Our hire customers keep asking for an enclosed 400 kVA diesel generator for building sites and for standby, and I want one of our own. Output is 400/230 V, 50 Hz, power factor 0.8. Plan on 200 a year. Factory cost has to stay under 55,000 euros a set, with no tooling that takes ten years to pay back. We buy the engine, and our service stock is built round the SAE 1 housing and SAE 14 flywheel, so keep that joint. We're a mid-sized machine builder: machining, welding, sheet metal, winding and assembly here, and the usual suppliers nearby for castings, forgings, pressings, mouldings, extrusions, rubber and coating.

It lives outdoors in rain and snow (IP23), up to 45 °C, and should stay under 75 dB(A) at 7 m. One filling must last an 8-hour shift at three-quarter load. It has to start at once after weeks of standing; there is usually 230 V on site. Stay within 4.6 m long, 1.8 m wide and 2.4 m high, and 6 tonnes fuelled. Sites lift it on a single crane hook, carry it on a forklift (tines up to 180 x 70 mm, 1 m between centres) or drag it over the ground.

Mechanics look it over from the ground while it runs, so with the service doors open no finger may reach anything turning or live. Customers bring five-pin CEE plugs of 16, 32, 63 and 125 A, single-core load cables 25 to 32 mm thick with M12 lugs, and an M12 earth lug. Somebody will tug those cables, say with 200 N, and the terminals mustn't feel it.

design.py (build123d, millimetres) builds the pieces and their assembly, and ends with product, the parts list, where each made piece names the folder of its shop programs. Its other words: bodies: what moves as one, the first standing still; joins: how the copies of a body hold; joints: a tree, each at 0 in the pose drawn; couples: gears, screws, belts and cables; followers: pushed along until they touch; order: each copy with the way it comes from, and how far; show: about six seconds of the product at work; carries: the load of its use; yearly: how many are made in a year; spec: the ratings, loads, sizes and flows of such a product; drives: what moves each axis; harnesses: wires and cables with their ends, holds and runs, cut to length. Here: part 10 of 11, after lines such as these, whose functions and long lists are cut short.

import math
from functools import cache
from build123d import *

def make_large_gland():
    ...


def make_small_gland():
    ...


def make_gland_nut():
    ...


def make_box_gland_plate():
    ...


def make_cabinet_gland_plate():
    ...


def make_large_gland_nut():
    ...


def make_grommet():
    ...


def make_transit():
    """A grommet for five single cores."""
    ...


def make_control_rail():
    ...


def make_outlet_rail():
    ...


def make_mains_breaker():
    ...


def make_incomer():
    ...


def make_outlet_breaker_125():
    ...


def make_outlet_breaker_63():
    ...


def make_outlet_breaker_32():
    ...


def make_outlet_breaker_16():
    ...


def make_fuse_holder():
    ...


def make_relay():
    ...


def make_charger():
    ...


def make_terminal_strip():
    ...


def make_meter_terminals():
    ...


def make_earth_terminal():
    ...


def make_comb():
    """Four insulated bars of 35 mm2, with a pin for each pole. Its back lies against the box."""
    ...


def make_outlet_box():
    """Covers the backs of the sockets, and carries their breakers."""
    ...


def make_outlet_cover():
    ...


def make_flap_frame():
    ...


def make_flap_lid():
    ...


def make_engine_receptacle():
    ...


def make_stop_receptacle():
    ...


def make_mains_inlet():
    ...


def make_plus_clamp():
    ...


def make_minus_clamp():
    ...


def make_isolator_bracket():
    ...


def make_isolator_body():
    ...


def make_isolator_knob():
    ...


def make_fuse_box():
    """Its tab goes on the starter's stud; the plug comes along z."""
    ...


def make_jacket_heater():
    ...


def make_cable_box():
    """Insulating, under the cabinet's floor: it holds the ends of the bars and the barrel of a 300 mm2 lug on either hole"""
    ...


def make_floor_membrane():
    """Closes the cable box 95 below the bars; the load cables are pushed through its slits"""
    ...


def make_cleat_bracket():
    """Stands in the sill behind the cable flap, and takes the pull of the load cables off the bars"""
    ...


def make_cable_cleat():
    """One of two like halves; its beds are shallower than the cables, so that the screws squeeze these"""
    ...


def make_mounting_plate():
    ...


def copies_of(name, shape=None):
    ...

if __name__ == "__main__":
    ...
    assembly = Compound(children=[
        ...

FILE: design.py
        *copies_of("Standoff screw"),  # Standoff screw
        *copies_of("Box gland plate", make_box_gland_plate()),  # Box gland plate
        *copies_of("Cabinet gland plate", make_cabinet_gland_plate()),  # Cabinet gland plate
        *copies_of("Gland plate screw"),  # Gland plate screw
        *copies_of("Gland plate nut"),  # Gland plate nut
        *copies_of("Large gland", make_large_gland()),  # Large gland
        *copies_of("Large gland nut", make_large_gland_nut()),  # Large gland nut
        *copies_of("Small gland", make_small_gland()),  # Small gland
        *copies_of("Gland nut", make_gland_nut()),  # Gland nut
        *copies_of("Mounting plate", make_mounting_plate()),  # Mounting plate
        *copies_of("Floor membrane", make_floor_membrane()),  # Floor membrane
        *copies_of("Cable box", make_cable_box()),  # Cable box
        *copies_of("Cleat bracket", make_cleat_bracket()),  # Cleat bracket
        *copies_of("Cable cleat", make_cable_cleat()),  # Cable cleat
        *copies_of("Cleat screw"),  # Cleat screw
        *copies_of("Outlet box", make_outlet_box()),  # Outlet box
        *copies_of("Outlet cover", make_outlet_cover()),  # Outlet cover
        *copies_of("Control rail", make_control_rail()),  # Control rail
        *copies_of("Outlet rail", make_outlet_rail()),  # Outlet rail
        *copies_of("Rail rivet"),  # Rail rivet
        *copies_of("Meter terminals", make_meter_terminals()),  # Meter terminals
        *copies_of("Fuse holder", make_fuse_holder()),  # Fuse holder
        *copies_of("Relay", make_relay()),  # Relay
        *copies_of("Terminal strip", make_terminal_strip()),  # Terminal strip
        *copies_of("Charger", make_charger()),  # Charger
        *copies_of("Mains breaker", make_mains_breaker()),  # Mains breaker
        *copies_of("Earth terminal", make_earth_terminal()),  # Earth terminal
        *copies_of("Incomer", make_incomer()),  # Incomer
        *copies_of("Outlet breaker 125", make_outlet_breaker_125()),  # Outlet breaker 125
        *copies_of("Outlet breaker 63", make_outlet_breaker_63()),  # Outlet breaker 63
        *copies_of("Outlet breaker 32", make_outlet_breaker_32()),  # Outlet breaker 32
        *copies_of("Outlet breaker 16", make_outlet_breaker_16()),  # Outlet breaker 16
        *copies_of("Comb", make_comb()),  # Comb
        *copies_of("Outlet box screw"),  # Outlet box screw
        *copies_of("Outlet box nut"),  # Outlet box nut
        *copies_of("Flap frame", make_flap_frame()),  # Flap frame
        *copies_of("Flap lid", make_flap_lid()),  # Flap lid
        *copies_of("Transit", make_transit()),  # Transit
        *copies_of("Grommet", make_grommet()),  # Grommet
        *copies_of("Engine receptacle", make_engine_receptacle()),  # Engine receptacle
        *copies_of("Stop receptacle", make_stop_receptacle()),  # Stop receptacle
        *copies_of("Mains inlet", make_mains_inlet()),  # Mains inlet
        *copies_of("Plus clamp", make_plus_clamp()),  # Plus clamp
        *copies_of("Minus clamp", make_minus_clamp()),  # Minus clamp
        *copies_of("Isolator bracket", make_isolator_bracket()),  # Isolator bracket
        *copies_of("Isolator body", make_isolator_body()),  # Isolator body
        *copies_of("Isolator knob", make_isolator_knob()),  # Isolator knob
        *copies_of("Fuse box", make_fuse_box()),  # Fuse box
        *copies_of("Jacket heater", make_jacket_heater()),  # Jacket heater
    ])
